Subject: Desk ring light with phone holder

Hello,

We sell accessories to people who film themselves, take video calls or do make-up at a desk. We need a ring light on a small tripod, with a holder that puts the phone in the middle of the light. We expect to sell 200,000 a year.

The light should be at least 230 mm across, with an open middle of at least 170 mm. It needs warm white, cool white and a mix of both, all dimmable without shaking the picture. It runs from a 5 V, 2 A USB-A port up to 1.5 metres away and should draw at least 8 W at full brightness.

On the desk it should stand 340 to 420 mm high, with its feet inside a 380 mm circle. The light must tilt at least 35 degrees every way and stay put. Set upright with a 250 g phone in it, it must not tip on a 6 degree slope. People will lean a hand on the ring, so allow for 50 N.

The holder takes phones 60 to 78 mm wide, case included, upright or sideways. It should open with less than 25 N and survive a 50 N pull.

The stand goes into a bag, so it must come off the light and pack to no more than 55 mm across and 270 mm long. Everything without the phone should stay under 450 g. Our customers own other camera supports, so stand, light and holder must each join by the usual 1/4-20 UNC camera thread, with at least 4 mm engaged.

It is used indoors only. We aim for 7 euros ex works, without packing.

Your maker can be any normal consumer-goods factory: presswork, plastics, machining, die casting, welding, finishing and electronics assembly, with the usual suppliers of wire goods, forgings, extrusions, fasteners and cable.

Regards,
Purchasing

**Design reasoning**

## What the desk and the hand ask for

Three load cases set the sizes.

- **Phone out in front.** 250 g is 2.45 N. On a fully bent arm it sits about 81 mm ahead of the stand's axis.
- **Light tilted 40°.** As an upper bound I put the whole lamp and stand (0.392 kg, estimated) and the phone at the ring's centre, 156 mm above the pivot: 0.642 × 9.81 × 0.156 × sin 40° = 0.63 N·m. The phone's reach adds 0.15, so the head must hold about 0.8 N·m.
- **A hand on the ring.** 50 N goes down the axis, 16.7 N to each foot.

## Choosing the layout

| Question | Option | Verdict |
|---|---|---|
| Stand | Flat round base | To give the tripod's 82 mm from axis to tipping edge it is 164 mm across. The bag allows 55. Out. |
| | Three folding legs | Pack parallel under the hub. Chosen. |
| Head lock | Screw straight onto the ball | A steel tip touches a 16 mm ball almost at a point; 1 kN dents it, and the ball then falls back into its dents. Out. |
| | Wedge and cup under the ball | Spreads the same force over the ball's underside. Chosen. |
| Phone arm | From the stand | The phone leaves the light's axis whenever the head tilts. Out. |
| | From inside the ring | Phone and light tilt together. Chosen. |
| LED board | One ring | Uses 114 cm² of a 590 cm² square, 19 %. The price rules it out. |
| | Three 120° arcs | Nest on a panel. Chosen. |
| Keys | On the lamp | Each press shakes the picture. Out. |
| | In the lead | Chosen. |

The ring is 255 mm outside and 199 inside, and its top stands at 382 mm.

## An even light from 5 V

I plan 60 warm and 60 cool LEDs, which the program does not draw, each colour with its own switched return. One colour alone has an LED every 713/60 = 11.9 mm. The diffuser's crown is 18 mm above the boards, further than that pitch, so the dots blend.

Not every charger cuts off a short, and one at the lamp could draw 5/0.28 = 18 A through the lead. A resettable fuse therefore sits on the controller's board, where the supply lead arrives. It is rated to hold 2.6 A, since such a fuse holds less in a warm case.

The diffuser snaps into the rear shell with eight barbs and needs no screws, which serves the price. Two pegs in radial slots stop it turning, while the rims centre it.

Two threaded mounts share one 8 mm bore in the shell: the stand's below, the phone arm's above. The lower brass insert has a closed end, so a stud screwed in too far meets brass before it can reach the diffuser or LEDs.

## Locking the ball without marking it

Fingers put about 0.8 N·m on the wing screw. On M4 that gives 0.8/(0.2 × 0.004) = 1 kN. A 30° wedge turns this into roughly 1 kN of lift on an acetal cup, which presses the ball up into the housing's spherical lip. With friction of 0.15, I estimate more than 2 N·m of hold against the 0.8 needed. The ramp is too steep to stick once greased.

The housing is aluminium because the M4 thread has only a 4.5 mm wall to hold in, and a plastic thread would creep under a lasting 1 kN.

The ball's neck is 4.5 mm. It meets the housing's rim at about 40°, or drops into a 6.2 mm side slot for a right angle. A disc on the stud jams against the lamp, so the ring can face any way.

## Legs that stop on a tooth

The feet touch at a radius of about 163 mm. Each leg opens until its shoulder meets a tooth under the hub's rim, 20° below level. The lean gives 16.7 N × 154 mm = 2.6 N·m at each pivot. The tooth bears about 5.5 mm from the pin, so it takes 470 N, of which 400 N acts vertically. Three legs therefore pry hub and cap apart with about 1.2 kN.

Plastic threads or snaps are wrong for that. A 1/4-20 steel screw passes through cap and hub into a steel nut: 1200/20.5 mm² = 59 MPa. Its end stands 5.5 mm proud and is also the head's mounting stud.

A rubber washer beside each knuckle, squeezed from 1.5 to 1.15 mm, keeps a leg where it is put.

## A phone grip that opens by hand

The pads are 52 mm apart shut and 87 open. A screw clamp would have to be wound in and out for each phone, so the jaw is sprung. The tray is only 4.3 mm deep, which limits the springs to 4 mm across; three share the load. Each has 75 coils of 0.45 mm wire, about 0.125 N/mm and 1 N of initial tension.

- At 60 mm: 3 × (1 + 0.125 × 17.6) = 9.6 N.
- At 78 mm: 16.4 N.
- At the stop: 19.7 N.

The clamp's back is a four-fingered socket that snaps over a 12 mm ball. A nut with a cone closes the fingers. The arm is a bought gooseneck that holds 0.8 N·m; the phone asks 2.45 N × 147 mm = 0.36 N·m with the arm straight and level.

## Materials and processes at 200,000 a year

| Pieces | Material | Process | What it asks of the shape |
|---|---|---|---|
| Rear shell, clamp body, cover, jaw, socket nut, controller case, keys | ABS | Injection moulding | Even walls, draft; slides only for the shell's bore and the clamp's thread |
| Jam disc | ABS | Moulded round a brass insert | Plastic all round the insert |
| Diffuser | Opal PC | Injection moulding | No ribs behind the lit face |
| Hub, cap, legs | PA6-GF30 | Injection moulding | Legs are open channels with thin ribs |
| Wing grip | PA6-GF30 | Moulded round the bolt's head | A hexagon to carry torque |
| Head housing, base plug | 6061-T6 | Turned, the housing also slotted and drilled; anodised | Seat and bore in one chucking |
| Ball stud, ball pin, ferrules | C10C steel | Cold headed, then plated or blackened | Round forms; little cutting |
| Seat cup | Acetal | Injection moulding | Gate on a flat clear of the bore |
| Wedge | Zinc | Die cast, tumbled | Draft |
| Jaw springs | Spring steel | Coiled | A loop at each end |
| Jaw pads | TPU | Injection moulding | Flat back for adhesive |
| Boards | FR4 | Etched, placed, reflowed | Parts on one side |

The price decides for heading over turning: cutting a 16 mm ball and a 4.5 mm neck from bar would turn most of the steel into chips.

**Bought:** hub screw and nut, inserts, pivot pins, rubber washers, small screws, gooseneck, tactile switches, resettable fuse, and leads with moulded bushes.

## Putting it together

1. Lay legs, pins and washers in the cap; add hub and nut; drive the screw from below.
2. Load ball stud and cup into the housing from beneath and fit the guide screw. Add wedge, base plug with thread locker, wing screw and disc.
3. Heat-set the shell's inserts, draw the lead through, screw down the arcs and solder.
4. Solder the controller and test the light. Then close the case and snap on the diffuser.
5. Lay jaw and springs in the clamp body, weld the cover, stick on the pads.
6. Press in the ball pin, crimp the ferrules, snap on the clamp and fit its nut.
7. Screw head, lamp and holder together.

## Verdict against the brief

Three changes called for below are not in the model that follows yet. All hold up its release: the fourth leg for safety, the smaller resistors for the brief, the knurl on the arm's foot for the phone's hold.

| Target | Result |
|---|---|
| Ring ≥ 230 mm, middle ≥ 170 | Met: 255; 199 wide, 193 high at the arm's ledge |
| Phone in the middle of the light | Met: with the gooseneck straight at its foot and fully bent above, the clamp's middle is 13.7 × (4 + cos 18° + cos 36° + cos 54° + cos 72°) = 91 mm above the bottom of the arm's socket, and so is the ring's centre. That takes a tube of 126 mm; one of 89 would leave the phone 37 mm low. One pad is fixed, so phones sit 4 to 13 mm off centre until the arm is bent that much aside. An upright phone can be gripped lower down to raise its camera. |
| Warm, cool, mixed, dimmable | To be tested: two switched banks, dimmed by the controller's chip; also whether a press on the keys, though in the lead, shakes the picture |
| ≥ 8 W from 5 V, 2 A, 1.5 m away | Reach met with 2 m of lead. Power **missed**: about 7.3 W with exactly 5.0 V at the plug, as the lead (0.28 Ω) and the fuse (up to 0.08 Ω) lose 0.53 V at 1.46 A. The program's 9 W is nominal. The LEDs' series resistors must come down until the light draws at least 8/5 = 1.6 A; that it stays below 2 A at a port's upper voltage has to be worked out. |
| Height 340–420 mm | Met: 382 |
| Feet inside 380 mm | Met: 337 over the toes |
| Tilt ≥ 35° | Met without a phone: about 40°, where the weight acts 11 × cos 40° + 94 × sin 40° = 69 mm out, by the estimated masses, and the edge is at 82. **Missed** with one between two legs, where the light falls at about 23° |
| Head stays put | To be tested |
| No tipping at 6° with phone | To be tested; estimate 12° |
| 50 N on the ring | To be tested; the legs should bend about 11 mm. That is for a hand on the axis: 40 mm beside it, 50 N asks the head for 2 N·m and puts 25 N on one foot, so legs and teeth must be worked out for that too |
| Phones 60–78 mm | Met: 52 to 87 between pads; the clamp turns on its ball for upright or sideways |
| Opens below 25 N | To be tested: 19.7 N of spring force at the stop, plus friction in the rails |
| 50 N pull on the jaw | To be tested |
| Stand packs to 55 × 270 mm | Met: about 45 × 235, head included |
| < 450 g | Estimate 392 g; to be weighed |
| 1/4-20, ≥ 4 mm engaged | Met: 5.5 at hub and lamp, 4.5 at the phone arm |
| Indoor use | Met; nothing is sealed |
| 7 euros | Not costed; parts and work must be priced before release. Arcs, headed steel, snap-on diffuser and bought gooseneck serve it. |

A weak spot that must go:

- With a phone in it and the head tilted forward between two legs, the light falls at about 23°. Upright, its weight acts 38 mm ahead of the axis, and the height of the tilting parts adds 118 mm times the tilt's sine: 38 × cos 23° + 118 × sin 23° = 81 mm, with the edge at 82. So it must then face along a leg, and even there it falls at about 34° when tilted 60° to one side of that leg. Ballast would cure this but costs mass. A fourth leg must be added, on a wider hub, since four folded legs 17 mm wide don't fit round this one; that moves the tipping edge from 82 to 163 × cos 45° = 115 mm. The new falling angle, with the phone at the ring's centre, has to be worked out, as do packed width, mass and price; whether four feet rock has to be tested, as 0.1 mm at a tooth is 0.1 × 154/5.5 = 2.8 mm at the foot.

Smaller weak spots:

- At 60 mm the grip relies on the springs' initial tension; without it, it is 6.6 N. That carries the phone if friction at the two pads is above 2.45/(2 × 6.6) = 0.19, to be tested on smooth cases.
- The arm's smooth foot is only finger-tight. With the light tilted 40° sideways, the phone twists it with 2.45 N × 81 mm × sin 40° = 0.13 N·m and may unscrew it. This stays open: the foot ferrule must get a knurl, and its hold be tested.
- The controller's chip must be bought programmed.

design.py (build123d, millimetres) builds the pieces and their assembly, and ends with product, the parts list, where each made piece names the folder of its shop programs. Its other words: bodies: what moves as one, the first standing still; joins: how the copies of a body hold; joints: a tree, each at 0 in the pose drawn; after: joints that move first; holds_by: the pair that keeps a setting, or hand, or load; lifted: off the floor for this move; stops: copies that meet at the end of a range; followers: pushed along until they touch; springs: their two ends; cables: drawn only; order: each copy with the way it comes from, and how far; show: about six seconds of the product at work; comes_out: pulls right out; carries: the load of its use; yearly: how many are made in a year; spec: the ratings, loads, sizes and flows of such a product; turn: leaves its place by turning; lead: screwed in along its way. Part 1 of 2:

FILE: design.py
"""Desktop ring light with a phone holder, on a ball head and a folding tripod."""
from math import cos, radians, sin, sqrt, tan

from build123d import *


GATE_ROOM = 0.6  # for the vestige of a gate, which stands up to 0.5 proud

# Mounts: tripod thread 1/4-20 UNC, with the short studs of that standard
MOUNT_D, MOUNT_PITCH, MOUNT_LEN = 6.35, 1.27, 5.5
INSERT_HOLE, INSERT_D, INSERT_LEN = 8, 8.08, 7  # the insert at the root of its knurls
INSERT_FLOOR = 1.5  # closes the boss's insert, so that no stud reaches the diffuser or the LED arc

# Lamp: x across, y up, z forward, from the ring's centre on the axis of the mounts
RING_R, BAND = 113.5, 28
SEAM, BACK, CROWN = 6.5, -8.5, 20.5  # depths
SHELL_WALL, DIFFUSER_WALL = 2, 1.5
SHELL_HALF, ROOM_HALF, SKIRT_H = 13.8, 11.4, 3  # from the middle of the band
TONGUE, TONGUE_H, CATCH, BARB, BARBS, BARB_ARC = 11.8, 3.8, 1.1, 0.8, 8, 5
BEAD_BREAK = 32  # degrees without a bead, at the boss
BOSS_W, BOSS_Y, TAB_H, TAB_BLEND, LEDGE_Y = 28, -134.5, 5.5, 2.5, -94
LEDGE_W, LEDGE_CORE_X, LEDGE_CORE_W, BOSS_CORE_LEN = 84, 16.5, 20, 6
SPINE_BACK, SPINE_LEN, SPINE_RIB_XS, GUSSET = -13, 26, (-12.7, -6.1, 6.1, 12.7), 2.4
PEG_D, PEG_X, PEG_Y, PEG_SLOT = 2.4, 9.3, -130.3, 3.6
SPRUE_D, SPRUE_H = 3.6, 2
ARCS, ARC_W, ARC_GAP, BOARD_T = 3, 16, 0.4, 1  # the gap in degrees
POST_ANGLE, POST_D, PILOT_D, SCREW_HOLE = 30, 4.8, 1.75, 2.4
LINK_ANGLE, BUS_PITCH, FEED_ANGLE = 58.75, 6.5, 0  # wire pads on an arc, from its middle

# Tripod: from the hub's axis, at the height of the pivots
LEG_AZIMUTHS, SPLAY = (-30, 90, 210), 20
PIVOT_R, PIVOT_Z, FOOT_R, TOE_LEN, TOE_ANGLE, SOLE_R = 9.5, 58.5, 168.5, 5, 38, 18
PIN_D, PIN_LEN, EYE_D, FORK_LEAD = 3, 14, 3.15, 0.6
BRAKE_D, BRAKE_T, BRAKE_GAP = 8, 1.5, 1.15  # a flat rubber ring, squeezed beside each knuckle, brakes the leg
STOP_ANGLE, STOP_FROM, STOP_TO = 32, 3.9, 5.4  # the legs' stop, a face that points at the pivot
KNUCKLE_R, KNUCKLE_W, HEEL, HEEL_LEN = 4, 7, 4.5, 13
LEG_UNDER, LEG_WALL, RIB_PITCH, SOLE_RIB = -4, 1.6, 3.4, 156
LEG_ROWS = [(7, 3.5, 3.3, 5.4), (27, 8.5, 6.8, 6.8), (172, 7.7, 6.4, 4.2)]  # along the leg: half width below and at the shoulder, height
HUB_TOP, HUB_RIM, HUB_TOP_R, HUB_RIM_R, CAP_BOTTOM, CAP_ROUND = 16.5, 3.8, 14.2, 15.4, -5.5, 6.5
HUB_WALL, HUB_ROOM_R, CAP_CORE_R = 2.5, 12, 10.3
COLLAR_R, COLLAR_TOP_R, COLLAR_PLAY = 8.2, 6, 0.4  # a collar on the cap ties its three lobes together against the legs' prying
HUB_STUD_LEN, STUD_HEAD_D, STUD_HOLE, HUB_NUT_FLATS, HUB_NUT_H = 25.4, 9.5, 6.6, 11.1, 5.2  # the stud is a screw through cap and hub, into a nut

# Ball head: from the ball's centre, the slot toward +x
HEAD_AZIMUTH, WING_TURN = -35, 32
HEAD_D, HEAD_TOP, HEAD_SEAM, HEAD_BOTTOM, SLOT_W = 26, 4.5, -18.5, -23.5, 6.2
BALL_D, STEM_D, STEM_BLEND, DISC_Z, DISC_D, DISC_RIBS = 16, 4.5, 1, 14.5, 26.5, 8
BORE_D, PLUG_D, FINE_PITCH, PLUG_TOP, RELIEF = 17, 18, 1, -13, 1.5  # M18 x 1
PLUG_THREAD, THREAD_LEAD, BORE_END = -12, 0.6, 0.7
SEAT_LOW, SEAT_HIGH, CUP_TOP, CUP_BOTTOM, CUP_CORE_R, CUP_CORES = 1.5, 4, -3.5, -11.5, 6.3, (-90, -60, -30, 30, 60)
RAMP, RAMP_Z, WEDGE_W, WEDGE_BACK, WEDGE_NOSE = 30, -10.8, 8, -6.5, 2
LOCK_Z, LOCK_D, LOCK_PITCH, LOCK_LEN, LOCK_TIP = -9.5, 4, 0.7, 16, -5.7
GUIDE_Z, GUIDE_D, GUIDE_LEN, GUIDE_SEAT, GUIDE_SEAT_D = -10, 2, 5, 12, 4.5
WING_SPAN, WING_T, WING_BASE, WING_H = 21, 4, -0.5, 7

# Gooseneck
NECK_D, NECK_BORE, NECK_LINKS, LINK_LEN, LINK_TURNS, LINK_BEND = 6.5, 3.2, 9, 13.7, 8, 18  # the last five bends make a right angle, with the clamp at the ring's centre
FERRULE_D, FOOT_H, TOP_H, SOCKET_DEPTH = 8, 11, 12, 8
CRIMP_BORE, CRIMP_LEAD = 6.65, 0.3  # the tube slides in before it is crimped
UNDERCUT_D, UNDERCUT_LEN = 4.7, 1.5  # under the 4.98 bore of a 1/4-20 nut, so that the shoulder seats
SWIVEL_D, SHANK_D, SWIVEL_RISE = 12, 4.5, 6.5

# Phone clamp: from the swivel's centre, the sliding jaw toward +x
NUT_D, NUT_BOTTOM, NUT_TOP, NUT_FLUTES, SOCKET_BLEND = 25.5, -4.5, 5, 8, 1.5
SOCKET_D, SOCKET_PITCH, SOCKET_TURNS, THREAD_DEPTH, CREST_W, THREAD_PLAY = 18, 2, 2.25, 0.9, 0.6, 0.15  # a coarse moulded thread
FINGERS, SLIT_W, SLIT_END, FINGER_TIP, FINGER_LIP, FINGER_GRIP = 4, 1.4, 6.8, -2.7, -1.6, 0.03  # the socket is a collet
CONE, CONE_TOP, NUT_FLOOR, NUT_LUGS, LUG_ARC, LUG_START = 25, -0.3, -1.5, 3, 70, 200
CLAMP_BACK, CLAMP_FACE, JAW_TOP, CLAMP_END, JAW_T = 8, 14.5, 25.5, 30.5, 3.5
CLAMP_W, TRAY_HALF, TRAY_FLOOR, COVER_T, COVER_LAND, GATE_POCKET_W = 35, 15, 9.2, 1, 1.6, 7
WELD_W, WELD_H, WELD_LEN = 0.7, 0.25, 48  # a groove in each land takes the melt of the cover's ridge
RAIL_IN, RAIL_OUT, HOOK_LEN, TRAVEL, TRAY_RIB_T, TRAY_RIB_LEN = 8.5, 13.2, 3, 35, 1.3, 42
PLAY, RAIL_PLAY = 0.2, 0.15  # on each side of a rail, and over and under it
SPRING_D, SPRING_WIRE, SPRING_COILS, SPRING_TENSION = 4, 0.45, 75, 1  # wound with 1 N of initial tension
SPRING_YS, PEG_AT, HOOK_PEG_D, PEG_NOSE, SHELF_T = (-4.7, 0, 4.7), 23.8, 2.4, 0.6, 1.5
PAD_W, PAD_H, PAD_T, PAD_LIP, PAD_CORNER, PAD_LEAN = 24, 10.5, 1, 0.9, 1, 0.5

# Controller: from the middle of its underside, the lamp's lead toward -x
CASE_L, CASE_W, CASE_H, CASE_WALL, CASE_SCREW_X = 74, 22, 12, 2, 25
PCB_L, PCB_W, PCB_Z, WIRE_X, WIRE_PITCH = 63, 16, 4.8, 29.5, 5.5
KEY_XS, KEY_D, KEY_HOLE, DISH_D, DISH_H = (-17.4, -5.8, 5.8, 17.4), 7, 7.3, 10.5, 0.8
SWITCH_H, KEY_STROKE, KEY_PLAY = 2.5, 0.25, 0.5
FUSE_X, FUSE_Y = 23.5, 5.6  # beside the supply lead's plus
LEAD_D, BUSH_W, BUSH_LEN, FLANGE_W, FLANGE_H = 3.5, 6, 10, 9, 7.6
LAMP_FLANGE, FLANGE_PLAY = (9.8, 14), 0.3  # of the lamp's larger bush; round the controller's flange as it passes the lamp's hole
CASE_Y, PLUG_Y = 315, 400  # the leads are 2 m in all, and drawn short

# Sizes that follow
BALL_Z = PIVOT_Z + HUB_TOP - HEAD_BOTTOM
RING_Z = BALL_Z + DISC_Z + INSERT_LEN - BOSS_Y
LEDGE_Z = RING_Z + LEDGE_Y
NECK_Z = LEDGE_Z + FOOT_H - SOCKET_DEPTH
NECK_LEN = NECK_LINKS * LINK_LEN + sqrt(NECK_D**2 - NECK_BORE**2) / 2
SWIVEL_Z = NECK_Z + NECK_LEN - SOCKET_DEPTH + TOP_H + SWIVEL_RISE
BLANK_D = MOUNT_D - 0.65 * MOUNT_PITCH  # shank under a rolled thread
JAW_X = CLAMP_END - JAW_T
MOUTH = JAW_X - 0.5
TRAY_TOP = CLAMP_FACE - COVER_T
SPRING_Z = (TRAY_FLOOR + TRAY_TOP) / 2
SPRING_LEN = 2 * PEG_AT + HOOK_PEG_D + SPRING_WIRE  # the loops bear on the far sides of the pegs
SPRING_FREE = (SPRING_COILS + 2) * SPRING_WIRE + 2 * (SPRING_D - 2 * SPRING_WIRE)  # close wound; both lengths to the middle of the loops' wire
CASE_HOLE = BUSH_W, BUSH_W
LAMP_HOLE = FLANGE_H + 2 * FLANGE_PLAY, FLANGE_W + 2 * FLANGE_PLAY  # the bush at the lead's other end is threaded through it
UP = (Align.CENTER, Align.CENTER, Align.MIN)
DOWN = (Align.CENTER, Align.CENTER, Align.MAX)


def level(z):
    return Plane.XY.offset(z)


def on_ball(d, z):
    """The point (r, z) on a ball's outline."""
    return sqrt(d * d / 4 - z * z), z


def turned(*corners):
    """A solid about z from corners (r, z); a third number is the radius of the arc that leads to a corner."""
    with BuildPart() as part:
        with BuildSketch(Plane.XZ):
            with BuildLine():
                for a, b in zip(corners, corners[1:] + corners[:1]):
                    RadiusArc(a[:2], b[:2], b[2]) if len(b) > 2 else Line(a[:2], b)
            make_face()
        revolve(axis=Axis.Z)
    return part.part


def at_rim(side, *corners):
    """Corners at the ring's outer (1) or inner (-1) rim, from the middle of the band and the seam."""
    return [(RING_R + side * h, SEAM + z) for h, z in corners]


def round_the_ring(angle, r=RING_R):
    """The point at an angle from the bottom of the ring."""
    return r * sin(radians(angle)), -r * cos(radians(angle))


# ---------------------------------------------------------------- Lamp
ARC_TURNS = [360 / ARCS * i for i in range(ARCS)]
POSTS = [round_the_ring(turn + side * POST_ANGLE) for turn in ARC_TURNS for side in (-1, 1)]
PEGS = [(-PEG_X, PEG_Y), (PEG_X, PEG_Y)]
INSERT_SEATS = [Plane((0, BOSS_Y, 0), z_dir=(0, 1, 0)), Plane((0, LEDGE_Y, 0), z_dir=(0, -1, 0))]
LAMP_BUSH = Pos(0, -RING_R, SPINE_BACK) * Rot(180, 0, 0)
SKIRT = BAND / 2 - DIFFUSER_WALL


def bush_hole(size, depth=SHELL_WALL, play=0):
    """From the outside of a wall; four-sided, so that the lead can't turn."""
    with BuildPart() as hole:
        with BuildSketch():
            RectangleRounded(size[0] - play, size[1] - play, 0.8)
        extrude(amount=-depth)
    return hole.part


def trough(half, bottom, draft, corner):
    """A ring that narrows from the seam down to a rounded bottom."""
    with BuildPart() as part:
        with BuildSketch(Plane.XZ) as section:
            low = (half - (SEAM - bottom) * tan(radians(draft)), bottom - SEAM)
            Polygon(*at_rim(1, low, (half, 0)), *at_rim(-1, (half, 0), low), align=None)
            fillet(section.vertices().group_by(Axis.Y)[0], corner)
        revolve(axis=Axis.Z)
    return part.part


def make_rear_shell():
    outside, floor = trough(SHELL_HALF, BACK, 3.5, 6), BACK + SHELL_WALL
    with BuildPart() as lugs:  # boss and ledge, cored from behind; the boss runs on across the back as a spine
        with BuildSketch(level(SEAM)):
            with Locations((0, BOSS_Y)):
                RectangleRounded(BOSS_W, SPINE_LEN / 2 - RING_R - BOSS_Y, 1, align=(Align.CENTER, Align.MIN))
        extrude(amount=SPINE_BACK - SEAM, taper=0.6)
        with BuildSketch(level(SEAM)):
            with Locations((0, LEDGE_Y)):
                Rectangle(LEDGE_W, 11, align=(Align.CENTER, Align.MAX))
        extrude(amount=-2 * SEAM, taper=0.6)
        with BuildSketch(level(SPINE_BACK)):
            with Locations((0, BOSS_Y + 1.9)):
                Rectangle(BOSS_W - 3.4, BOSS_CORE_LEN + 0.3, align=(Align.CENTER, Align.MIN))
        extrude(amount=floor - SPINE_BACK, taper=0.6, mode=Mode.SUBTRACT)
        with BuildSketch(level(floor)):
            with Locations((-PEG_X, BOSS_Y + 2), (PEG_X, BOSS_Y + 2)):
                Rectangle(5.6, BOSS_CORE_LEN, align=(Align.CENTER, Align.MIN))
            with Locations((-LEDGE_CORE_X, LEDGE_Y - 1.5), (LEDGE_CORE_X, LEDGE_Y - 1.5)):
                Rectangle(LEDGE_CORE_W, 5, align=(Align.CENTER, Align.MAX))
        extrude(amount=SEAM - SHELL_WALL - floor, taper=0.8, mode=Mode.SUBTRACT)
    with BuildPart() as ribs:  # they tie the boss to the ledge under the board, and rise beside it
        with BuildSketch(level(GUSSET)):
            with Locations(*[(x, -RING_R) for x in SPINE_RIB_XS]):
                Rectangle(SHELL_WALL - 0.2, SPINE_LEN - 1.5)
        extrude(amount=SPINE_BACK + 1 - GUSSET, taper=-0.5)
        low, high = (ARC_W / 2 + 0.4, -SEAM), (ARC_W / 2 + 0.4 + SEAM, 0)
        add(turned(*at_rim(1, low, high), *at_rim(-1, high, low)), mode=Mode.SUBTRACT)
    with BuildPart() as shell:
        add([outside, lugs.part])
        add(trough(ROOM_HALF, floor, 2, 4), mode=Mode.SUBTRACT)
        with BuildSketch(level(0)):  # the spine's hollow
            with Locations((0, -RING_R)):
                Rectangle(BOSS_W - 2 * SHELL_WALL, SPINE_LEN - 5)
        extrude(amount=SPINE_BACK + SHELL_WALL, taper=0.6, mode=Mode.SUBTRACT)
        add(ribs.part)
        add(turned(*at_rim(-1, (ROOM_HALF, 0), (SKIRT - 0.1, 0), (SKIRT - 0.2, 2), (ROOM_HALF + 0.05, 2))))  # lip inside the diffuser's inner skirt
        bead = TONGUE + 0.1  # rebate for the diffuser's tongue
        add(turned(*at_rim(1, (0, 0), (bead + 0.3, 0), (bead, -0.6), (bead - 0.04, -TONGUE_H - 0.3), (0, -TONGUE_H - 0.3))), mode=Mode.SUBTRACT)
        with BuildSketch(Plane.XZ.rotated((0, 0, BEAD_BREAK / 2 - 90))):  # groove for its barbs, only where the rim is thin and free to spring off the core
            Polygon(*at_rim(1, (bead - 0.1, -CATCH), (bead + BARB, -CATCH - 0.1 - BARB), (bead + BARB, -2.8), (bead - 0.1, -TONGUE_H - 0.25)), align=None)
        revolve(axis=Axis.Z, revolution_arc=360 - BEAD_BREAK, mode=Mode.SUBTRACT)
        with BuildSketch(level(0)):  # posts for the arcs, ribs under their ends
            with Locations(*POSTS):
                Circle(POST_D / 2)
            with PolarLocations(RING_R, ARCS, 90):
                Rectangle(ARC_W - 2, 1.3)
        extrude(amount=floor - 1, taper=-0.5)
        with Locations(*POSTS):
            Cylinder(PILOT_D / 2, -floor, align=DOWN, mode=Mode.SUBTRACT)
        with Locations(INSERT_SEATS[0]):  # one bore for both inserts
            Cylinder(INSERT_HOLE / 2, LEDGE_Y - BOSS_Y, align=UP, mode=Mode.SUBTRACT)
        with BuildSketch(level(SEAM)):  # slots: the rims centre the diffuser, and its pegs only keep it from turning
            with Locations(*PEGS):
                SlotOverall(PEG_SLOT, PEG_D + 0.2, rotation=90)
        extrude(amount=-SHELL_WALL, mode=Mode.SUBTRACT)
        with Locations((0, PEG_Y, SEAM)):  # stub of the sprue, in the hollow of the diffuser's tab
            Cone(SPRUE_D / 2, SPRUE_D / 2 - 0.05, SPRUE_H, align=UP)
        add(LAMP_BUSH * bush_hole(LAMP_HOLE), mode=Mode.SUBTRACT)
    return shell.part


def dome(inner, outer, top):
    """A ring with two short skirts and an elliptical crown."""
    left, right = at_rim(-1, (inner - 0.1, SKIRT_H), (inner, 0)), at_rim(1, (outer, 0), (outer - 0.1, SKIRT_H))
    with BuildPart() as part:
        with BuildSketch(Plane.XZ):
            with BuildLine():
                Polyline(*left, *right)
                EllipticalCenterArc((RING_R + (outer - inner) / 2, SEAM + SKIRT_H), (inner + outer) / 2 - 0.1, top - SEAM - SKIRT_H, start_angle=0, arc_size=180)
            make_face()
        revolve(axis=Axis.Z)
    return part.part


def make_diffuser():
    with BuildPart() as barb:  # leads in at 30 degrees, catches 0.7 deep at 45, and can be prised off
        with BuildSketch(Plane.XZ):
            Polygon(*at_rim(1, (TONGUE - 0.3, 0.1 - CATCH), (TONGUE - 0.3, -TONGUE_H), (TONGUE - 0.1, -TONGUE_H), (TONGUE + BARB, -CATCH - BARB - 0.3),
                            (TONGUE + BARB, -CATCH - BARB), (TONGUE - 0.1, 0.1 - CATCH)), align=None)
        revolve(axis=Axis.Z, revolution_arc=BARB_ARC)
    with BuildPart() as tab:
        with BuildSketch(level(SEAM)):
            with Locations((0, BOSS_Y)):
                RectangleRounded(BOSS_W, 14, 1.5, align=(Align.CENTER, Align.MIN))
        extrude(amount=TAB_H, taper=1)
        fillet(tab.edges().group_by(Axis.Z)[-1], 1)
        with BuildSketch(level(SEAM)):
            with Locations((0, BOSS_Y + DIFFUSER_WALL)):
                Rectangle(BOSS_W - 2 * DIFFUSER_WALL, 11, align=(Align.CENTER, Align.MIN))
        extrude(amount=TAB_H - DIFFUSER_WALL, taper=1, mode=Mode.SUBTRACT)
    with BuildPart() as diffuser:
        add([dome(BAND / 2, BAND / 2, CROWN), tab.part])
        fillet(diffuser.faces().filter_by(Plane.XY).sort_by(Axis.Z)[-1].edges().sort_by(SortBy.LENGTH)[-1], TAB_BLEND)
        add(dome(SKIRT, TONGUE - 1, CROWN - DIFFUSER_WALL), mode=Mode.SUBTRACT)
        add(turned(*at_rim(1, (TONGUE - 1, 0), (TONGUE, 0), (TONGUE - 0.05, -TONGUE_H), (TONGUE - 0.95, -TONGUE_H))))
        with PolarLocations(0, BARBS, 180 / BARBS - BARB_ARC / 2):
            add(barb.part)
        with Locations(*[(x, y, SEAM - 2.5) for x, y in PEGS]):
            Cone(PEG_D / 2 - 0.05, PEG_D / 2 + 0.1, TAB_H + 2, align=UP)
    return diffuser.part


def make_led_arc():  # the bottom one of three
    end, inner, outer = 180 / ARCS - ARC_GAP / 2, RING_R - ARC_W / 2, RING_R + ARC_W / 2
    with BuildPart() as board:
        with BuildSketch():
            with BuildLine():
                for r in (inner, outer):
                    ThreePointArc(*[round_the_ring(a, r) for a in (-end, 0, end)])
                for a in (-end, end):
                    Line(round_the_ring(a, inner), round_the_ring(a, outer))
            make_face()
            with Locations(*POSTS[:2]):
                Circle(SCREW_HOLE / 2, mode=Mode.SUBTRACT)
        extrude(amount=BOARD_T)
    return board.part


# ---------------------------------------------------------------- Tripod
LEG_FRAMES = [Rot(0, 0, a) * Pos(PIVOT_R, 0, 0) for a in LEG_AZIMUTHS]
FORKS, FORK_W = [frame * Pos(0, BRAKE_GAP / 2, 0) for frame in LEG_FRAMES], KNUCKLE_W + BRAKE_GAP
CAP_SEAT, NUT_SEAT = HUB_TOP + MOUNT_LEN - HUB_STUD_LEN, HUB_TOP - HUB_NUT_H - 0.5
COLLAR_TOP = NUT_SEAT - HUB_WALL  # the floor of the nut's pocket lies on it
OPEN = Rot(0, SPLAY, 0)
LEG_BACK = LEG_ROWS[0][3]
SOLE = Plane(OPEN.inverse() * Pos(0, 0, -PIVOT_Z))
TOE = Plane(SOLE.location * Pos(FOOT_R - PIVOT_R - TOE_LEN, 0, 0) * Rot(0, -TOE_ANGLE, 0))

def leg_blade(rows):
    """A crowned bar along x through rows of (x, half width below, half width at the shoulder, height)."""
    with BuildPart() as blade:
        for x, below, shoulder, top in rows:
            with BuildSketch(Plane.YZ.offset(x)) as section:
                edge = top - shoulder / 6
                with BuildLine():
                    Polyline((-shoulder, edge), (-below, LEG_UNDER), (below, LEG_UNDER), (shoulder, edge))
                    ThreePointArc((shoulder, edge), (0, top), (-shoulder, edge))
                make_face()
                fillet(section.vertices().group_by(Axis.Y)[-1], shoulder / 4)
        loft(ruled=True)
    return blade.part


def under_sole():
    """What the crowned sole leaves free above the floor."""
    with BuildPart() as room:
        with Locations(SOLE):
            Box(2 * FOOT_R, 18, SOLE_R / 2, align=UP)
            with Locations((0, 0, SOLE_R)):
                Cylinder(SOLE_R + 0.01, 2 * FOOT_R, rotation=(0, 90, 0), mode=Mode.SUBTRACT)
    return room.part

def make_leg():
    """Along +x from its pivot."""
    neck, hip, toe = [(x, below - LEG_WALL, shoulder - LEG_WALL, top - LEG_WALL) for x, below, shoulder, top in LEG_ROWS]
    with BuildPart() as room:
        add(leg_blade([(4.4, *neck[1:3], 2.6), neck, hip, (toe[0] - 7.5, *toe[1:])]))
        with BuildSketch(level(LEG_UNDER)):  # three ribs, and one across at the sole
            with Locations((SOLE_RIB, 0)):
                Rectangle(1, 2 * hip[1])
            with Locations((toe[0], 0)):
                Rectangle(toe[0] - hip[0] / 2, 0.95, align=(Align.MAX, Align.CENTER))
            with Locations((toe[0], -RIB_PITCH), (toe[0], RIB_PITCH)):
                Rectangle(toe[0] - hip[0] + 2, 0.95, align=(Align.MAX, Align.CENTER))
        extrude(amount=10, taper=-0.6, mode=Mode.SUBTRACT)
        extrude(room.faces().filter_by(Plane.XY).group_by(Axis.Z)[0], amount=1)
    with BuildPart() as leg:
        with BuildSketch(Plane.XZ) as knuckle:  # its shoulder meets the hub's stop
            Circle(KNUCKLE_R)
            Polygon((0, -HEEL), (HEEL_LEN, -HEEL), (HEEL_LEN, 0), (neck[0], LEG_BACK), (LEG_BACK / tan(radians(STOP_ANGLE + SPLAY)), LEG_BACK), (0, 0), align=None)
            fillet(knuckle.vertices().sort_by_distance((0, KNUCKLE_R, 0))[0], 0.5)
            Circle(EYE_D / 2, mode=Mode.SUBTRACT)
        extrude(amount=KNUCKLE_W / 2, both=True)
        add(leg_blade(LEG_ROWS))
        add(room.part, mode=Mode.SUBTRACT)
        with BuildSketch(SOLE):  # sole and round, bevelled toe
            RectangleRounded(2 * (FOOT_R - PIVOT_R), 18, 8.9)
        extrude(amount=2 * PIVOT_Z, mode=Mode.INTERSECT)
        split(bisect_by=TOE)
        add(under_sole(), mode=Mode.SUBTRACT)
    return leg.part


def collar(play=0):
    return turned((0, HUB_RIM), (COLLAR_R + play, HUB_RIM), (COLLAR_TOP_R + play, COLLAR_TOP), (0, COLLAR_TOP))


def make_hub():
    under, slope = HUB_TOP - HUB_WALL, tan(radians(STOP_ANGLE))
    with BuildPart() as stop:  # a tooth under the rim, in each fork
        with BuildSketch(Plane.XZ):
            Polygon((STOP_FROM, STOP_FROM * slope), (STOP_TO, STOP_TO * slope), (STOP_TO, HUB_RIM), (HUB_ROOM_R - PIVOT_R, HUB_RIM), align=None)
        extrude(amount=KNUCKLE_W / 2, both=True)
    with BuildPart() as hub:
        add(turned((0, HUB_TOP), (HUB_TOP_R - 1, HUB_TOP), (HUB_TOP_R, HUB_TOP - 1, 1.1), (HUB_RIM_R, HUB_RIM), (HUB_ROOM_R, HUB_RIM),
                   (HUB_ROOM_R - 0.2, under), (8.3, under), (8, COLLAR_TOP), (0, COLLAR_TOP)))
        cheek_y, cheek_t = (FORK_W + PIN_LEN) / 4, (PIN_LEN - FORK_W) / 2
        with BuildSketch(level(HUB_RIM)):  # cheeks beside each knuckle
            with Locations(*FORKS), Locations((-0.4, -cheek_y), (-0.4, cheek_y)):
                Rectangle(6.8, cheek_t - 0.2)
            Circle(HUB_ROOM_R + 1, mode=Mode.INTERSECT)
        extrude(amount=under - HUB_RIM + 0.5, taper=-0.6)
        add(collar(COLLAR_PLAY), mode=Mode.SUBTRACT)
        with BuildSketch(level(HUB_RIM)):  # tongues that keep the pins in their seats
            with Locations(*FORKS), Locations((0, -cheek_y), (0, cheek_y)):
                Rectangle(PIN_D - 0.2, cheek_t - 0.2)
        extrude(amount=-HUB_RIM + 0.7)
        with Locations(*FORKS):
            Cylinder(PIN_D / 2, PIN_LEN + 1, rotation=(90, 0, 0), mode=Mode.SUBTRACT)
            add(stop.part)
        with BuildSketch(level(NUT_SEAT)):  # pocket for the nut, under the head's base
            RegularPolygon(HUB_NUT_FLATS / 2 + 0.1, 6, major_radius=False)
        extrude(amount=HUB_TOP - NUT_SEAT, taper=-0.6, mode=Mode.SUBTRACT)
        Cylinder(STUD_HOLE / 2, HUB_TOP, align=UP, mode=Mode.SUBTRACT)
    return hub.part


def cap_dome():
    r, seat = HUB_RIM_R - 0.5, STUD_HEAD_D / 2 + 1.5
    return turned((0, CAP_SEAT), (seat, CAP_SEAT), (seat + 0.5, CAP_BOTTOM), (r - 0.1 - CAP_ROUND, CAP_BOTTOM), (r - 0.1, CAP_BOTTOM + CAP_ROUND, -CAP_ROUND - 0.1), (r, HUB_RIM), (0, HUB_RIM))


def make_hub_cap():
    with BuildPart() as cap:
        add([cap_dome(), collar()])
        with Locations((0, 0, CAP_SEAT)):
            Cone(STUD_HOLE / 2, STUD_HOLE / 2 + 0.11, COLLAR_TOP - CAP_SEAT, align=UP, mode=Mode.SUBTRACT)
        with BuildSketch(level(CAP_BOTTOM)):  # forks; the floor of each stops the folded leg
            with Locations(*FORKS), Locations((-HEEL, 0)):
                Rectangle(15, FORK_W, align=(Align.MIN, Align.CENTER))
        extrude(amount=COLLAR_TOP - CAP_BOTTOM, taper=-0.5, mode=Mode.SUBTRACT)
        with BuildPart(mode=Mode.SUBTRACT) as lead:  # lead-in for knuckle and ring, open through the collar
            with BuildSketch(level(HUB_RIM - FORK_LEAD)):
                with Locations(*FORKS):
                    Rectangle(BRAKE_D, FORK_W)
            extrude(amount=FORK_LEAD, taper=-35)
            extrude(lead.faces().group_by(Axis.Z)[-1], amount=COLLAR_TOP - HUB_RIM, taper=-0.5)
        with Locations(*FORKS):  # seats for the pins
            Cylinder(PIN_D / 2, PIN_LEN + 0.3, rotation=(90, 0, 0), mode=Mode.SUBTRACT)
            Box(PIN_D, PIN_LEN + 0.3, HUB_RIM, align=UP, mode=Mode.SUBTRACT)
        with Locations((0, 0, HUB_RIM)), PolarLocations(CAP_CORE_R, 3, LEG_AZIMUTHS[0] + 60):
            Cone(1.2, 1.5, 5.5, align=DOWN, mode=Mode.SUBTRACT)
    return cap.part


# ---------------------------------------------------------------- Ball head
RAMP_PLANE = Plane(Pos(0, 0, RAMP_Z) * Rot(0, RAMP, 0))
HOUSING_OUTSIDE = [(HEAD_D / 2 - 0.3, HEAD_SEAM), (HEAD_D / 2, HEAD_SEAM + 0.3), (HEAD_D / 2, HEAD_TOP - 1), (HEAD_D / 2 - 2.5, HEAD_TOP)]


def make_head_housing():
    seat_low, seat_high = on_ball(BALL_D, SEAT_LOW), on_ball(BALL_D, SEAT_HIGH)
    with BuildPart() as housing:
        add(turned(*HOUSING_OUTSIDE, (seat_high[0], HEAD_TOP), seat_high, (*seat_low, BALL_D / 2), (BORE_D / 2, BORE_END),
                   (BORE_D / 2, PLUG_THREAD), (PLUG_D / 2, PLUG_THREAD), (PLUG_D / 2, HEAD_SEAM)))
        with BuildSketch(Plane.YZ):  # lets the stem lie down
            with Locations((0, HEAD_TOP)):
                SlotCenterToCenter(2 * HEAD_TOP, SLOT_W, rotation=90)
        extrude(amount=HEAD_D, mode=Mode.SUBTRACT)
        with Locations(Pos(0, 0, LOCK_Z) * Rot(0, -90, 0)):
            Cylinder(LOCK_D / 2, HEAD_D, align=UP, mode=Mode.SUBTRACT)
        with Locations(Pos(HEAD_D / 2, 0, GUIDE_Z) * Rot(0, 90, 0)):
            CounterBoreHole(GUIDE_D / 2, GUIDE_SEAT_D / 2, HEAD_D / 2 - GUIDE_SEAT, HEAD_D / 4)
    return housing.part


PLUG_OUTSIDE = [(HEAD_D / 2 - 0.3, HEAD_BOTTOM), (HEAD_D / 2, HEAD_BOTTOM + 0.3), (HEAD_D / 2, HEAD_SEAM - 0.3), (HEAD_D / 2 - 0.3, HEAD_SEAM)]
RELIEF_D = PLUG_D - 1.4 * FINE_PITCH


def make_base_plug():
    return turned((MOUNT_D / 2, HEAD_BOTTOM), *PLUG_OUTSIDE, (RELIEF_D / 2, HEAD_SEAM), (RELIEF_D / 2, HEAD_SEAM + RELIEF), (PLUG_D / 2, HEAD_SEAM + RELIEF),
                  (PLUG_D / 2, PLUG_TOP - THREAD_LEAD), (PLUG_D / 2 - THREAD_LEAD, PLUG_TOP), (MOUNT_D / 2, PLUG_TOP))


STUD_TOP = DISC_Z + INSERT_LEN + MOUNT_LEN
STEM_FROM, STEM_TO = sqrt((BALL_D / 2 + STEM_BLEND) ** 2 - (STEM_D / 2 + STEM_BLEND) ** 2), DISC_Z - 2
STUD_THREAD = STEM_TO + sqrt(STEM_BLEND**2 - (STEM_D / 2 + STEM_BLEND - MOUNT_D / 2) ** 2)


def make_ball_stud():
    r = BALL_D / 2
    return turned((0, -r), (r, 0, -r), (*on_ball(BALL_D, STEM_FROM * r / (r + STEM_BLEND)), -r), (STEM_D / 2, STEM_FROM, STEM_BLEND), (STEM_D / 2, STEM_TO),
                  (MOUNT_D / 2, STUD_THREAD, STEM_BLEND), (MOUNT_D / 2, STUD_TOP), (0, STUD_TOP))


def make_seat_cup():
    r = BORE_D / 2 - 0.1
    with BuildPart() as cup:
        add(turned((0, CUP_BOTTOM), (r - 0.1, CUP_BOTTOM), (r, CUP_TOP), on_ball(BALL_D, CUP_TOP), (0, -BALL_D / 2, BALL_D / 2)))
        split(bisect_by=Plane(Pos(0, r - GATE_ROOM, CUP_TOP) * Rot(89, 0, 0)))  # a flat keeps the gate off the housing's bore
        with BuildSketch(RAMP_PLANE):  # channel for the wedge
            Rectangle(30, WEDGE_W + 0.4)
        extrude(amount=-10, taper=-1, mode=Mode.SUBTRACT)
        with BuildSketch(level(GUIDE_Z + GUIDE_D)):  # keyway for the guide screw
            with Locations((GUIDE_SEAT - GUIDE_LEN - 0.3, 0)):
                Rectangle(4, GUIDE_D + 0.3, align=(Align.MIN, Align.CENTER))
        extrude(amount=-5, taper=-0.6, mode=Mode.SUBTRACT)
        with Locations(*[Rot(0, 0, a) * Pos(CUP_CORE_R, 0, CUP_BOTTOM) for a in CUP_CORES]):
            Cone(1, 0.9, 4.2, align=UP, mode=Mode.SUBTRACT)
    return cup.part


def make_wedge():  # greased, so that it lets go when the screw is backed off
    with BuildPart() as wedge:
        with BuildSketch(level(PLUG_TOP)):
            with Locations((WEDGE_BACK, 0)):
                Rectangle(WEDGE_NOSE - WEDGE_BACK, WEDGE_W, align=(Align.MIN, Align.CENTER))
        extrude(amount=7, taper=1)
        split(bisect_by=RAMP_PLANE, keep=Keep.BOTTOM)
        with Locations((LOCK_TIP, 0, LOCK_Z - LOCK_D / 2 - 0.3)):  # notch for the screw's tip
            Box(3, LOCK_D + 0.5, 6, align=(Align.MAX, Align.CENTER, Align.MIN), mode=Mode.SUBTRACT)
    return wedge.part


def make_wing_grip():
    """From the underside of the bolt's head."""
    with BuildPart() as grip:
        with BuildSketch(level(WING_BASE)) as outline:
            RectangleRounded(WING_SPAN, WING_T, 1.5)
            Circle(5.4)
            fillet(outline.vertices().filter_by(lambda v: 3 < abs(v.X) < 6 and abs(v.Y) > 1), 2)
        extrude(amount=WING_H)
        draft(grip.faces().filter_by(Plane.XY, reverse=True), level(WING_BASE), 2)
        fillet(grip.edges().group_by(Axis.Z)[-1], 0.8)
        add(turned((0, WING_BASE), (5, WING_BASE), (4.2, -1.8), (4, -4), (3.3, -4.7, 0.8), (0, -4.7)))
        add(make_lock_bolt(), mode=Mode.SUBTRACT)
    return grip.part


def make_jam_disc():
    with BuildPart() as disc:
        Cone(DISC_D / 2 - 0.1, DISC_D / 2, INSERT_LEN, align=UP)
        chamfer(disc.edges().filter_by(GeomType.CIRCLE).sort_by(Axis.Z)[0], 0.5)
        with BuildSketch(level(INSERT_LEN)):  # ribbed top
            Circle(DISC_D / 2 - 2)
            Circle(INSERT_D / 2 + 2.5, mode=Mode.SUBTRACT)
            with PolarLocations(DISC_D / 3, DISC_RIBS):
                Rectangle(DISC_D / 3, 1.2, mode=Mode.SUBTRACT)
        extrude(amount=2 - INSERT_LEN, taper=1, mode=Mode.SUBTRACT)
        add(make_insert(), mode=Mode.SUBTRACT)
        Cylinder(MOUNT_D / 2, INSERT_LEN, align=UP, mode=Mode.SUBTRACT)
    return disc.part


# ---------------------------------------------------------------- Phone holder
FERRULE_R, PIN_SEAT_R, FOOT_TIP, SHANK_END = FERRULE_D / 2, SHANK_D / 2 - 0.03, -MOUNT_LEN - 0.5, SOCKET_DEPTH - TOP_H - SWIVEL_RISE
FOOT_SOCKET = [(FERRULE_R, 0), (FERRULE_R, FOOT_H), (CRIMP_BORE / 2 + CRIMP_LEAD, FOOT_H), (CRIMP_BORE / 2, FOOT_H - CRIMP_LEAD), (CRIMP_BORE / 2, FOOT_H - SOCKET_DEPTH), (0, FOOT_H - SOCKET_DEPTH)]
TOP_OUTLINE = [(PIN_SEAT_R, SOCKET_DEPTH), (CRIMP_BORE / 2, SOCKET_DEPTH), (CRIMP_BORE / 2, CRIMP_LEAD), (CRIMP_BORE / 2 + CRIMP_LEAD, 0), (FERRULE_R, 0), (FERRULE_R, TOP_H - 0.3), (FERRULE_R - 0.3, TOP_H), (PIN_SEAT_R, TOP_H)]


def make_foot_ferrule():
    return turned((0, FOOT_TIP), (MOUNT_D / 2, FOOT_TIP), (MOUNT_D / 2, -UNDERCUT_LEN), (UNDERCUT_D / 2, -UNDERCUT_LEN), (UNDERCUT_D / 2, 0), *FOOT_SOCKET)


def make_top_ferrule():
    return turned(*TOP_OUTLINE)


def make_ball_pin():  # its shank is knurled where it is pressed in, and drawn plain
    r = SWIVEL_D / 2
    return turned((0, SHANK_END), (SHANK_D / 2 - 0.3, SHANK_END), (SHANK_D / 2, SHANK_END + 0.3), (SHANK_D / 2, -sqrt(SWIVEL_D**2 - SHANK_D**2) / 2), (r, 0, -r), (0, r, -r))


ROOT_R, NUT_BORE = SOCKET_D / 2 - THREAD_DEPTH, SOCKET_D / 2 + THREAD_PLAY
ROOT_W = CREST_W + THREAD_DEPTH
LUG_ANGLES = [LUG_START + 360 / NUT_LUGS * i for i in range(NUT_LUGS)]
SHELF_TOP, RAIL_TOP = TRAY_FLOOR + RAIL_PLAY + SHELF_T, TRAY_TOP - RAIL_PLAY
NOSE_UNDER = SPRING_Z + SPRING_WIRE + 0.2


def on_cone(z):
    """The point (r, z) on the fingers' tips, where the nut bears."""
    return ROOT_R + (z - CONE_TOP) * tan(radians(CONE)), z


def thread_z(angle):
    """The height of the middle of the socket's thread."""
    return CONE_TOP + ROOT_W / 2 + SOCKET_PITCH * angle / 360


def thread_ridge(root, crest, width, z, start, arc):
    """A length of right-hand thread from one radius to another, so wide at its crest; its foot is sunk in the wall."""
    foot = root + (root - crest) / 4
    half = (width + abs(crest - foot)) / 2
    with BuildPart() as ridge:
        with BuildSketch(Plane.XZ):
            Polygon((foot, -half), (crest, -width / 2), (crest, width / 2), (foot, half), align=None)
        sweep(path=Edge.make_helix(SOCKET_PITCH, SOCKET_PITCH * arc / 360, crest), is_frenet=True)
    return Pos(0, 0, z) * Rot(0, 0, start) * ridge.part


def nut_windows():
    """Under each lug, for the steel that forms its underside."""
    with BuildPart() as windows:
        for angle in LUG_ANGLES:
            top, inner = thread_z(angle + LUG_ARC / 2) + SOCKET_PITCH / 2, ROOT_R + THREAD_PLAY + 0.05
            with BuildSketch(Plane.XZ.rotated((0, 0, angle))):
                Polygon((inner - 0.1, NUT_BOTTOM), (inner + 1.1, NUT_BOTTOM), (inner + 1, top), (inner, top), align=None)
            revolve(axis=Axis.Z, revolution_arc=LUG_ARC)
    return windows.part


def make_socket_nut():  # its cone closes the fingers and stays clear of the ball; its one turn of thread is three lugs, moulded in a straight pull
    throat, crest = on_cone(NUT_BOTTOM + 1), CREST_W - 0.05
    with BuildPart() as nut:
        add(turned((throat[0] + 0.1, NUT_BOTTOM), (NUT_D / 2 - 2, NUT_BOTTOM), (NUT_D / 2 - 0.5, NUT_BOTTOM + 1.4, -1.5), (NUT_D / 2, NUT_TOP),
                   (NUT_BORE + 0.07, NUT_TOP), (NUT_BORE, NUT_FLOOR), on_cone(NUT_FLOOR), throat))
        add(nut_windows(), mode=Mode.SUBTRACT)
        for angle in LUG_ANGLES:  # each rests on the upper flank of the socket's thread
            add(thread_ridge(NUT_BORE, ROOT_R + THREAD_PLAY, crest, thread_z(angle) + (ROOT_W - THREAD_PLAY + crest) / 2 + 0.01, angle, LUG_ARC))
        with Locations((0, 0, NUT_BOTTOM)), PolarLocations(NUT_D / 2 + 1.7, NUT_FLUTES, 180 / NUT_FLUTES):
            Cone(3.3, 2.8, NUT_TOP - NUT_BOTTOM, align=UP, mode=Mode.SUBTRACT)
    return nut.part


def socket_slits():
    with BuildPart() as slits:
        with BuildSketch(level(SLIT_END)):
            with PolarLocations(SWIVEL_D / 2 - 1, FINGERS):
                Rectangle(5, SLIT_W, align=(Align.MIN, Align.CENTER))
        extrude(amount=FINGER_TIP - SLIT_END, taper=-0.6)
    return slits.part


def socket():  # threaded fingers that snap over the ball's equator, round a seat for its top
    grip, seat_in, seat_out = SWIVEL_D - 2 * FINGER_GRIP, on_ball(SWIVEL_D, 5.6), on_ball(SWIVEL_D, 4.9)
    with BuildPart() as part:
        add(turned((grip / 2 + 0.2, FINGER_TIP), on_cone(FINGER_TIP), on_cone(CONE_TOP), (ROOT_R, CLAMP_BACK - SOCKET_BLEND - 0.7), (SOCKET_D / 2, CLAMP_BACK - SOCKET_BLEND),
                   (SOCKET_D / 2 + SOCKET_BLEND, CLAMP_BACK, SOCKET_BLEND), (grip / 2 - 0.1, CLAMP_BACK), (grip / 2, 0), (*on_ball(grip, FINGER_LIP), grip / 2)))
        for angle in range(0, round(360 * SOCKET_TURNS), 360 // FINGERS):
            add(thread_ridge(ROOT_R, SOCKET_D / 2, CREST_W, thread_z(angle + 2), angle + 2, 360 / FINGERS - 4))
        add(socket_slits(), mode=Mode.SUBTRACT)
        add(turned(seat_in, (*seat_out, SWIVEL_D / 2), (seat_out[0] + 0.1, CLAMP_BACK), (seat_in[0] - 0.1, CLAMP_BACK)))
    return part.part


def jaw_end(start):
    """The clamp's back from x = start, and the jaw at its +x end, with draft to both sides of the face."""
    with BuildPart() as part:
        with BuildSketch(Plane.XZ) as side:
            Polygon((-CLAMP_END, CLAMP_BACK), (CLAMP_END - 0.1, CLAMP_BACK), (CLAMP_END, CLAMP_FACE), (CLAMP_END - 0.2, JAW_TOP), (JAW_X + 0.1, JAW_TOP), (JAW_X, CLAMP_FACE), (-CLAMP_END, CLAMP_FACE), align=None)
            fillet(side.vertices().group_by(Axis.Y)[0].sort_by(Axis.X)[-1], 4.5)
            fillet(side.vertices().group_by(Axis.Y)[-1].sort_by(Axis.X)[-1], 1)
        extrude(amount=CLAMP_W, both=True)
        split(bisect_by=Plane(Pos(start, 0, CLAMP_FACE) * Rot(0, 89.4, 0)))
        with BuildSketch(Plane.YZ) as front:
            half = [(CLAMP_W / 2 - 0.1, CLAMP_BACK), (CLAMP_W / 2, CLAMP_FACE), (CLAMP_W / 2 - 0.3, JAW_TOP)]
            Polygon(*half, *[(-y, z) for y, z in reversed(half)], align=None)
            fillet(front.vertices().group_by(Axis.Y)[-1], 4)
            fillet(front.vertices().group_by(Axis.Y)[0], 1)
        extrude(amount=CLAMP_END + 1, both=True, mode=Mode.INTERSECT)
    return part.part


def weld_beads():
    with BuildPart() as beads:
        with Locations((0, 0, TRAY_TOP)), GridLocations(0, 2 * TRAY_HALF + COVER_LAND, 1, 2):
            Box(WELD_LEN, WELD_W, WELD_H, align=DOWN)
    return beads.part

def make_clamp_body():
    stop = HOOK_LEN + TRAVEL - MOUTH + 0.5
    with BuildPart() as body:
        add(jaw_end(-MOUTH), rotation=(0, 0, 180))
        add(socket())
        with BuildSketch(level(TRAY_FLOOR)):  # tray, with shoulders that stop the jaw and ribs that guide its rails
            half = [(-MOUTH + 0.1, TRAY_HALF), (stop, TRAY_HALF), (stop, RAIL_OUT + PLAY), (CLAMP_END, RAIL_OUT + PLAY)]
            Polygon(*[(x, -y) for x, y in half], *reversed(half), align=None)
            with GridLocations(0, 2 * (RAIL_IN - PLAY) - TRAY_RIB_T, 1, 2):
                Rectangle(TRAY_RIB_LEN, TRAY_RIB_T, mode=Mode.SUBTRACT)
        extrude(amount=TRAY_TOP - TRAY_FLOOR, taper=-0.6, mode=Mode.SUBTRACT)
        with Locations((HOOK_PEG_D / 2 + 0.2 - PEG_AT, 0, TRAY_FLOOR)):  # short pegs on a step, under the cover
            Box(2 * HOOK_PEG_D, 2 * (RAIL_IN - TRAY_RIB_T), SHELF_TOP - TRAY_FLOOR, align=(Align.MAX, Align.CENTER, Align.MIN))
        with Locations(*[(-PEG_AT, y, SHELF_TOP) for y in SPRING_YS]):
            Cylinder(HOOK_PEG_D / 2, TRAY_TOP - SHELF_TOP, align=UP)
        with Locations((-MOUTH, 0, TRAY_TOP)):  # rebate for the cover
            Box(2 * CLAMP_END, 2 * (TRAY_HALF + COVER_LAND), COVER_T, align=(Align.MIN, Align.CENTER, Align.MIN), mode=Mode.SUBTRACT)
        with Locations((-JAW_X, 0, CLAMP_FACE)):  # pocket for the cover's gate, under the pad
            Box(2 * GATE_ROOM, GATE_POCKET_W, COVER_T + GATE_ROOM, align=(Align.MIN, Align.CENTER, Align.MAX), mode=Mode.SUBTRACT)
        add(weld_beads(), mode=Mode.SUBTRACT)
    return body.part


def cover_plate():
    with BuildPart() as plate:
        with Locations((0.05, 0, TRAY_TOP)):
            Box(2 * MOUTH - 0.1, 2 * (TRAY_HALF + COVER_LAND - 0.1), COVER_T, align=UP)
    return plate.part


def make_clamp_cover():  # as welded: its two ridges have melted into the grooves, and it lies on the lands
    with BuildPart() as cover:
        add([cover_plate(), weld_beads()])
    return cover.part


def nose_windows():
    """Through the jaw's shelf, for the steel under the pegs' noses."""
    with BuildPart() as windows:
        with Locations(*[(PEG_AT + HOOK_PEG_D / 2, y, NOSE_UNDER) for y in SPRING_YS]):
            Box(MOUTH - PEG_AT - HOOK_PEG_D / 2 - 0.2, HOOK_PEG_D - 0.6, NOSE_UNDER - TRAY_FLOOR, align=(Align.MIN, Align.CENTER, Align.MAX))
    return windows.part


def make_sliding_jaw():
    tail, bottom = 0.5 - MOUTH, TRAY_FLOOR + RAIL_PLAY
    with BuildPart() as jaw:
        add(jaw_end(MOUTH))
        with BuildSketch(level(RAIL_TOP)):  # rails with stop hooks
            Polygon((tail, RAIL_IN), (MOUTH + 1, RAIL_IN), (MOUTH + 1, RAIL_OUT), (tail + HOOK_LEN, RAIL_OUT), (tail + HOOK_LEN, TRAY_HALF - PLAY), (tail, TRAY_HALF - PLAY), align=None)
            mirror(about=Plane.XZ)
        extrude(amount=bottom - RAIL_TOP, taper=0.6)
        with Locations((PEG_AT - HOOK_PEG_D / 2 - 0.2, 0, bottom)):  # shelf with pegs for the springs
            Box(2 * HOOK_PEG_D, 2 * RAIL_IN + 1, SHELF_T, align=(Align.MIN, Align.CENTER, Align.MIN))
        add(nose_windows(), mode=Mode.SUBTRACT)
        with Locations(*[(PEG_AT, y, RAIL_TOP) for y in SPRING_YS]):  # a nose keeps each loop on when the jaw is open
            Cylinder(HOOK_PEG_D / 2 - 0.01, RAIL_TOP - SHELF_TOP, align=DOWN)
            Box(HOOK_PEG_D / 2 + PEG_NOSE, HOOK_PEG_D / 2, RAIL_TOP - NOSE_UNDER, align=(Align.MIN, Align.CENTER, Align.MAX))
    return jaw.part


def make_jaw_pad():
    """Its soft lip, toward +x, stands over a bare phone's face and grips the side of a cased one."""
    top, lip = PAD_H / 2, PAD_T + PAD_LIP
    with BuildPart() as pad:
        with BuildSketch(Plane.XZ):
            Polygon((-top, 0), (top, 0), (top, lip), (top - 1.2, lip), (top - 2.7, PAD_T), (-top, PAD_T), align=None)
        extrude(amount=PAD_W / 2, both=True)
        fillet(pad.edges().filter_by(Axis.Z), PAD_CORNER)
    return pad.part


def make_jaw_spring():
    return turned((SPRING_D / 2 - SPRING_WIRE, 0), (SPRING_D / 2, 0), (SPRING_D / 2, SPRING_LEN), (SPRING_D / 2 - SPRING_WIRE, SPRING_LEN))


# ---------------------------------------------------------------- Controller
CASE_SCREWS = [(-CASE_SCREW_X, 0), (CASE_SCREW_X, 0)]
CASE_SEAM, PCB_TOP, CASE_SCREW_Z = CASE_H / 2, PCB_Z + BOARD_T, PCB_Z - 1
CASE_BUSHES = [Pos(side * CASE_L / 2, 0, CASE_SEAM) * Rot(0, side * 90, 0) * Rot(0, 0, 90) for side in (-1, 1)]
KEY_FLANGE = CASE_H - CASE_WALL - KEY_PLAY - PCB_TOP - SWITCH_H  # clear of the lid, so that no key holds its switch down


def case_half(way):
    """The shell above (1) or below (-1) the seam."""
    with BuildPart() as half:
        for wall, corner, mode in ((0, 2.5, Mode.ADD), (CASE_WALL, 0.8, Mode.SUBTRACT)):
            with BuildPart(mode=mode) as block:
                with BuildSketch(level(CASE_SEAM)):
                    RectangleRounded(CASE_L - 2 * wall, CASE_W - 2 * wall, 5 - wall)
                extrude(amount=way * (CASE_SEAM - wall), taper=1)
                fillet(block.faces().sort_by(Axis.Z)[-1 if way > 0 else 0].edges(), corner)
    return half.part


def case_step(play):
    """The lip of the base, or with play the rebate of the lid."""
    with BuildPart() as step:
        with BuildSketch(level(CASE_SEAM)):
            RectangleRounded(CASE_L - CASE_WALL - 0.1 + play, CASE_W - CASE_WALL - 0.1 + play, 4)
            RectangleRounded(CASE_L - 2 * CASE_WALL - play, CASE_W - 2 * CASE_WALL - play, 3, mode=Mode.SUBTRACT)
        extrude(amount=1 + play)
    return step.part


def case_notches():
    return [place * bush_hole(CASE_HOLE, CASE_WALL + 0.1) for place in CASE_BUSHES]


def make_case_base():
    with BuildPart() as base:
        add([case_half(-1), case_step(0)])
        with Locations((0, 0, CASE_SEAM)):
            Box(CASE_L, BUSH_W, 2, align=UP, mode=Mode.SUBTRACT)
        add(case_notches(), mode=Mode.SUBTRACT)
        with BuildSketch(level(PCB_Z)):  # bosses, and ribs under the keys
            with Locations(*CASE_SCREWS):
                Circle(3.5)
            with Locations(*[(x, 0) for x in KEY_XS]):
                Rectangle(1.1, PCB_W - 4)
        extrude(amount=1 - PCB_Z, taper=-1)
        with Locations(*CASE_SCREWS):
            Cone(2.4, 2.3, CASE_SCREW_Z, align=UP, mode=Mode.SUBTRACT)
            Cylinder(SCREW_HOLE / 2, PCB_Z, align=UP, mode=Mode.SUBTRACT)
    return base.part


def make_case_lid():
    with BuildPart() as lid:
        add(case_half(1))
        add(case_step(0.3), mode=Mode.SUBTRACT)
        add(case_notches(), mode=Mode.SUBTRACT)
        with Locations(*[(x, y, PCB_TOP) for x, y in CASE_SCREWS]):
            Cone(POST_D / 2 - 0.1, POST_D / 2, 5, align=UP)
            Cylinder(PILOT_D / 2, 5, align=UP, mode=Mode.SUBTRACT)
        with Locations(*[(x, 0, CASE_H) for x in KEY_XS]):
            Cylinder(KEY_HOLE / 2, CASE_WALL, align=DOWN, mode=Mode.SUBTRACT)
            Cone(KEY_HOLE / 2, DISH_D / 2, DISH_H, align=DOWN, mode=Mode.SUBTRACT)  # finger dishes
    return lid.part


def make_key():
    """From the top of its switch; flush with the lid, so that a knock can't press it."""
    flange, top, r = KEY_FLANGE, KEY_FLANGE + KEY_PLAY + CASE_WALL, KEY_D / 2
    return turned((0, 0), (1.2, 0), (1.3, top - 1.5), (r - 1.3, top - 1.5), (r - 1.2, flange - 1), (r + 0.9, flange - 1), (r + 0.9, flange), (r, flange),
                  (r - 0.05, top - 0.5), (r - 0.55, top, -0.5), (0, top))


def make_controller_board():
    with BuildPart() as board:
        with BuildSketch():
            RectangleRounded(PCB_L, PCB_W, 1)
            with Locations(*CASE_SCREWS):
                Circle(SCREW_HOLE / 2, mode=Mode.SUBTRACT)
        extrude(amount=BOARD_T)
    return board.part


# ---------------------------------------------------------------- Bought parts
def pan_screw(d, length, head, height, point):
    with BuildPart() as screw:
        add(turned((0, -length), (d / 10 if point else d / 2 - 0.2, -length), (d / 2, (point or 0.2) - length), (d / 2, 0), (head / 2, 0), (head / 2, 0.6 * height), (head / 3, height), (0, height)))
        with Locations((0, 0, height)), PolarLocations(0, 2, 0, 180):
            Box(head / 2, head / 8, height / 2, align=DOWN, mode=Mode.SUBTRACT)
    return screw.part


def hex_bolt(d, length, flats, height):
    with BuildPart() as bolt:
        with BuildSketch():
            RegularPolygon(flats / 2, 6, major_radius=False)
        extrude(amount=height)
        add(turned((0, 0), (0, -length), (d / 2 - 0.45, -length), (d / 2, 0.45 - length), (d / 2, 0)))
    return bolt.part


def make_board_screw():
    return pan_screw(2.2, 6.5, 4.2, 1.8, 1.75)


def make_guide_screw():
    return pan_screw(GUIDE_D, GUIDE_LEN, 4, 1.6, 0)


def make_lock_bolt():
    return hex_bolt(LOCK_D, LOCK_LEN, 7, 2.8)
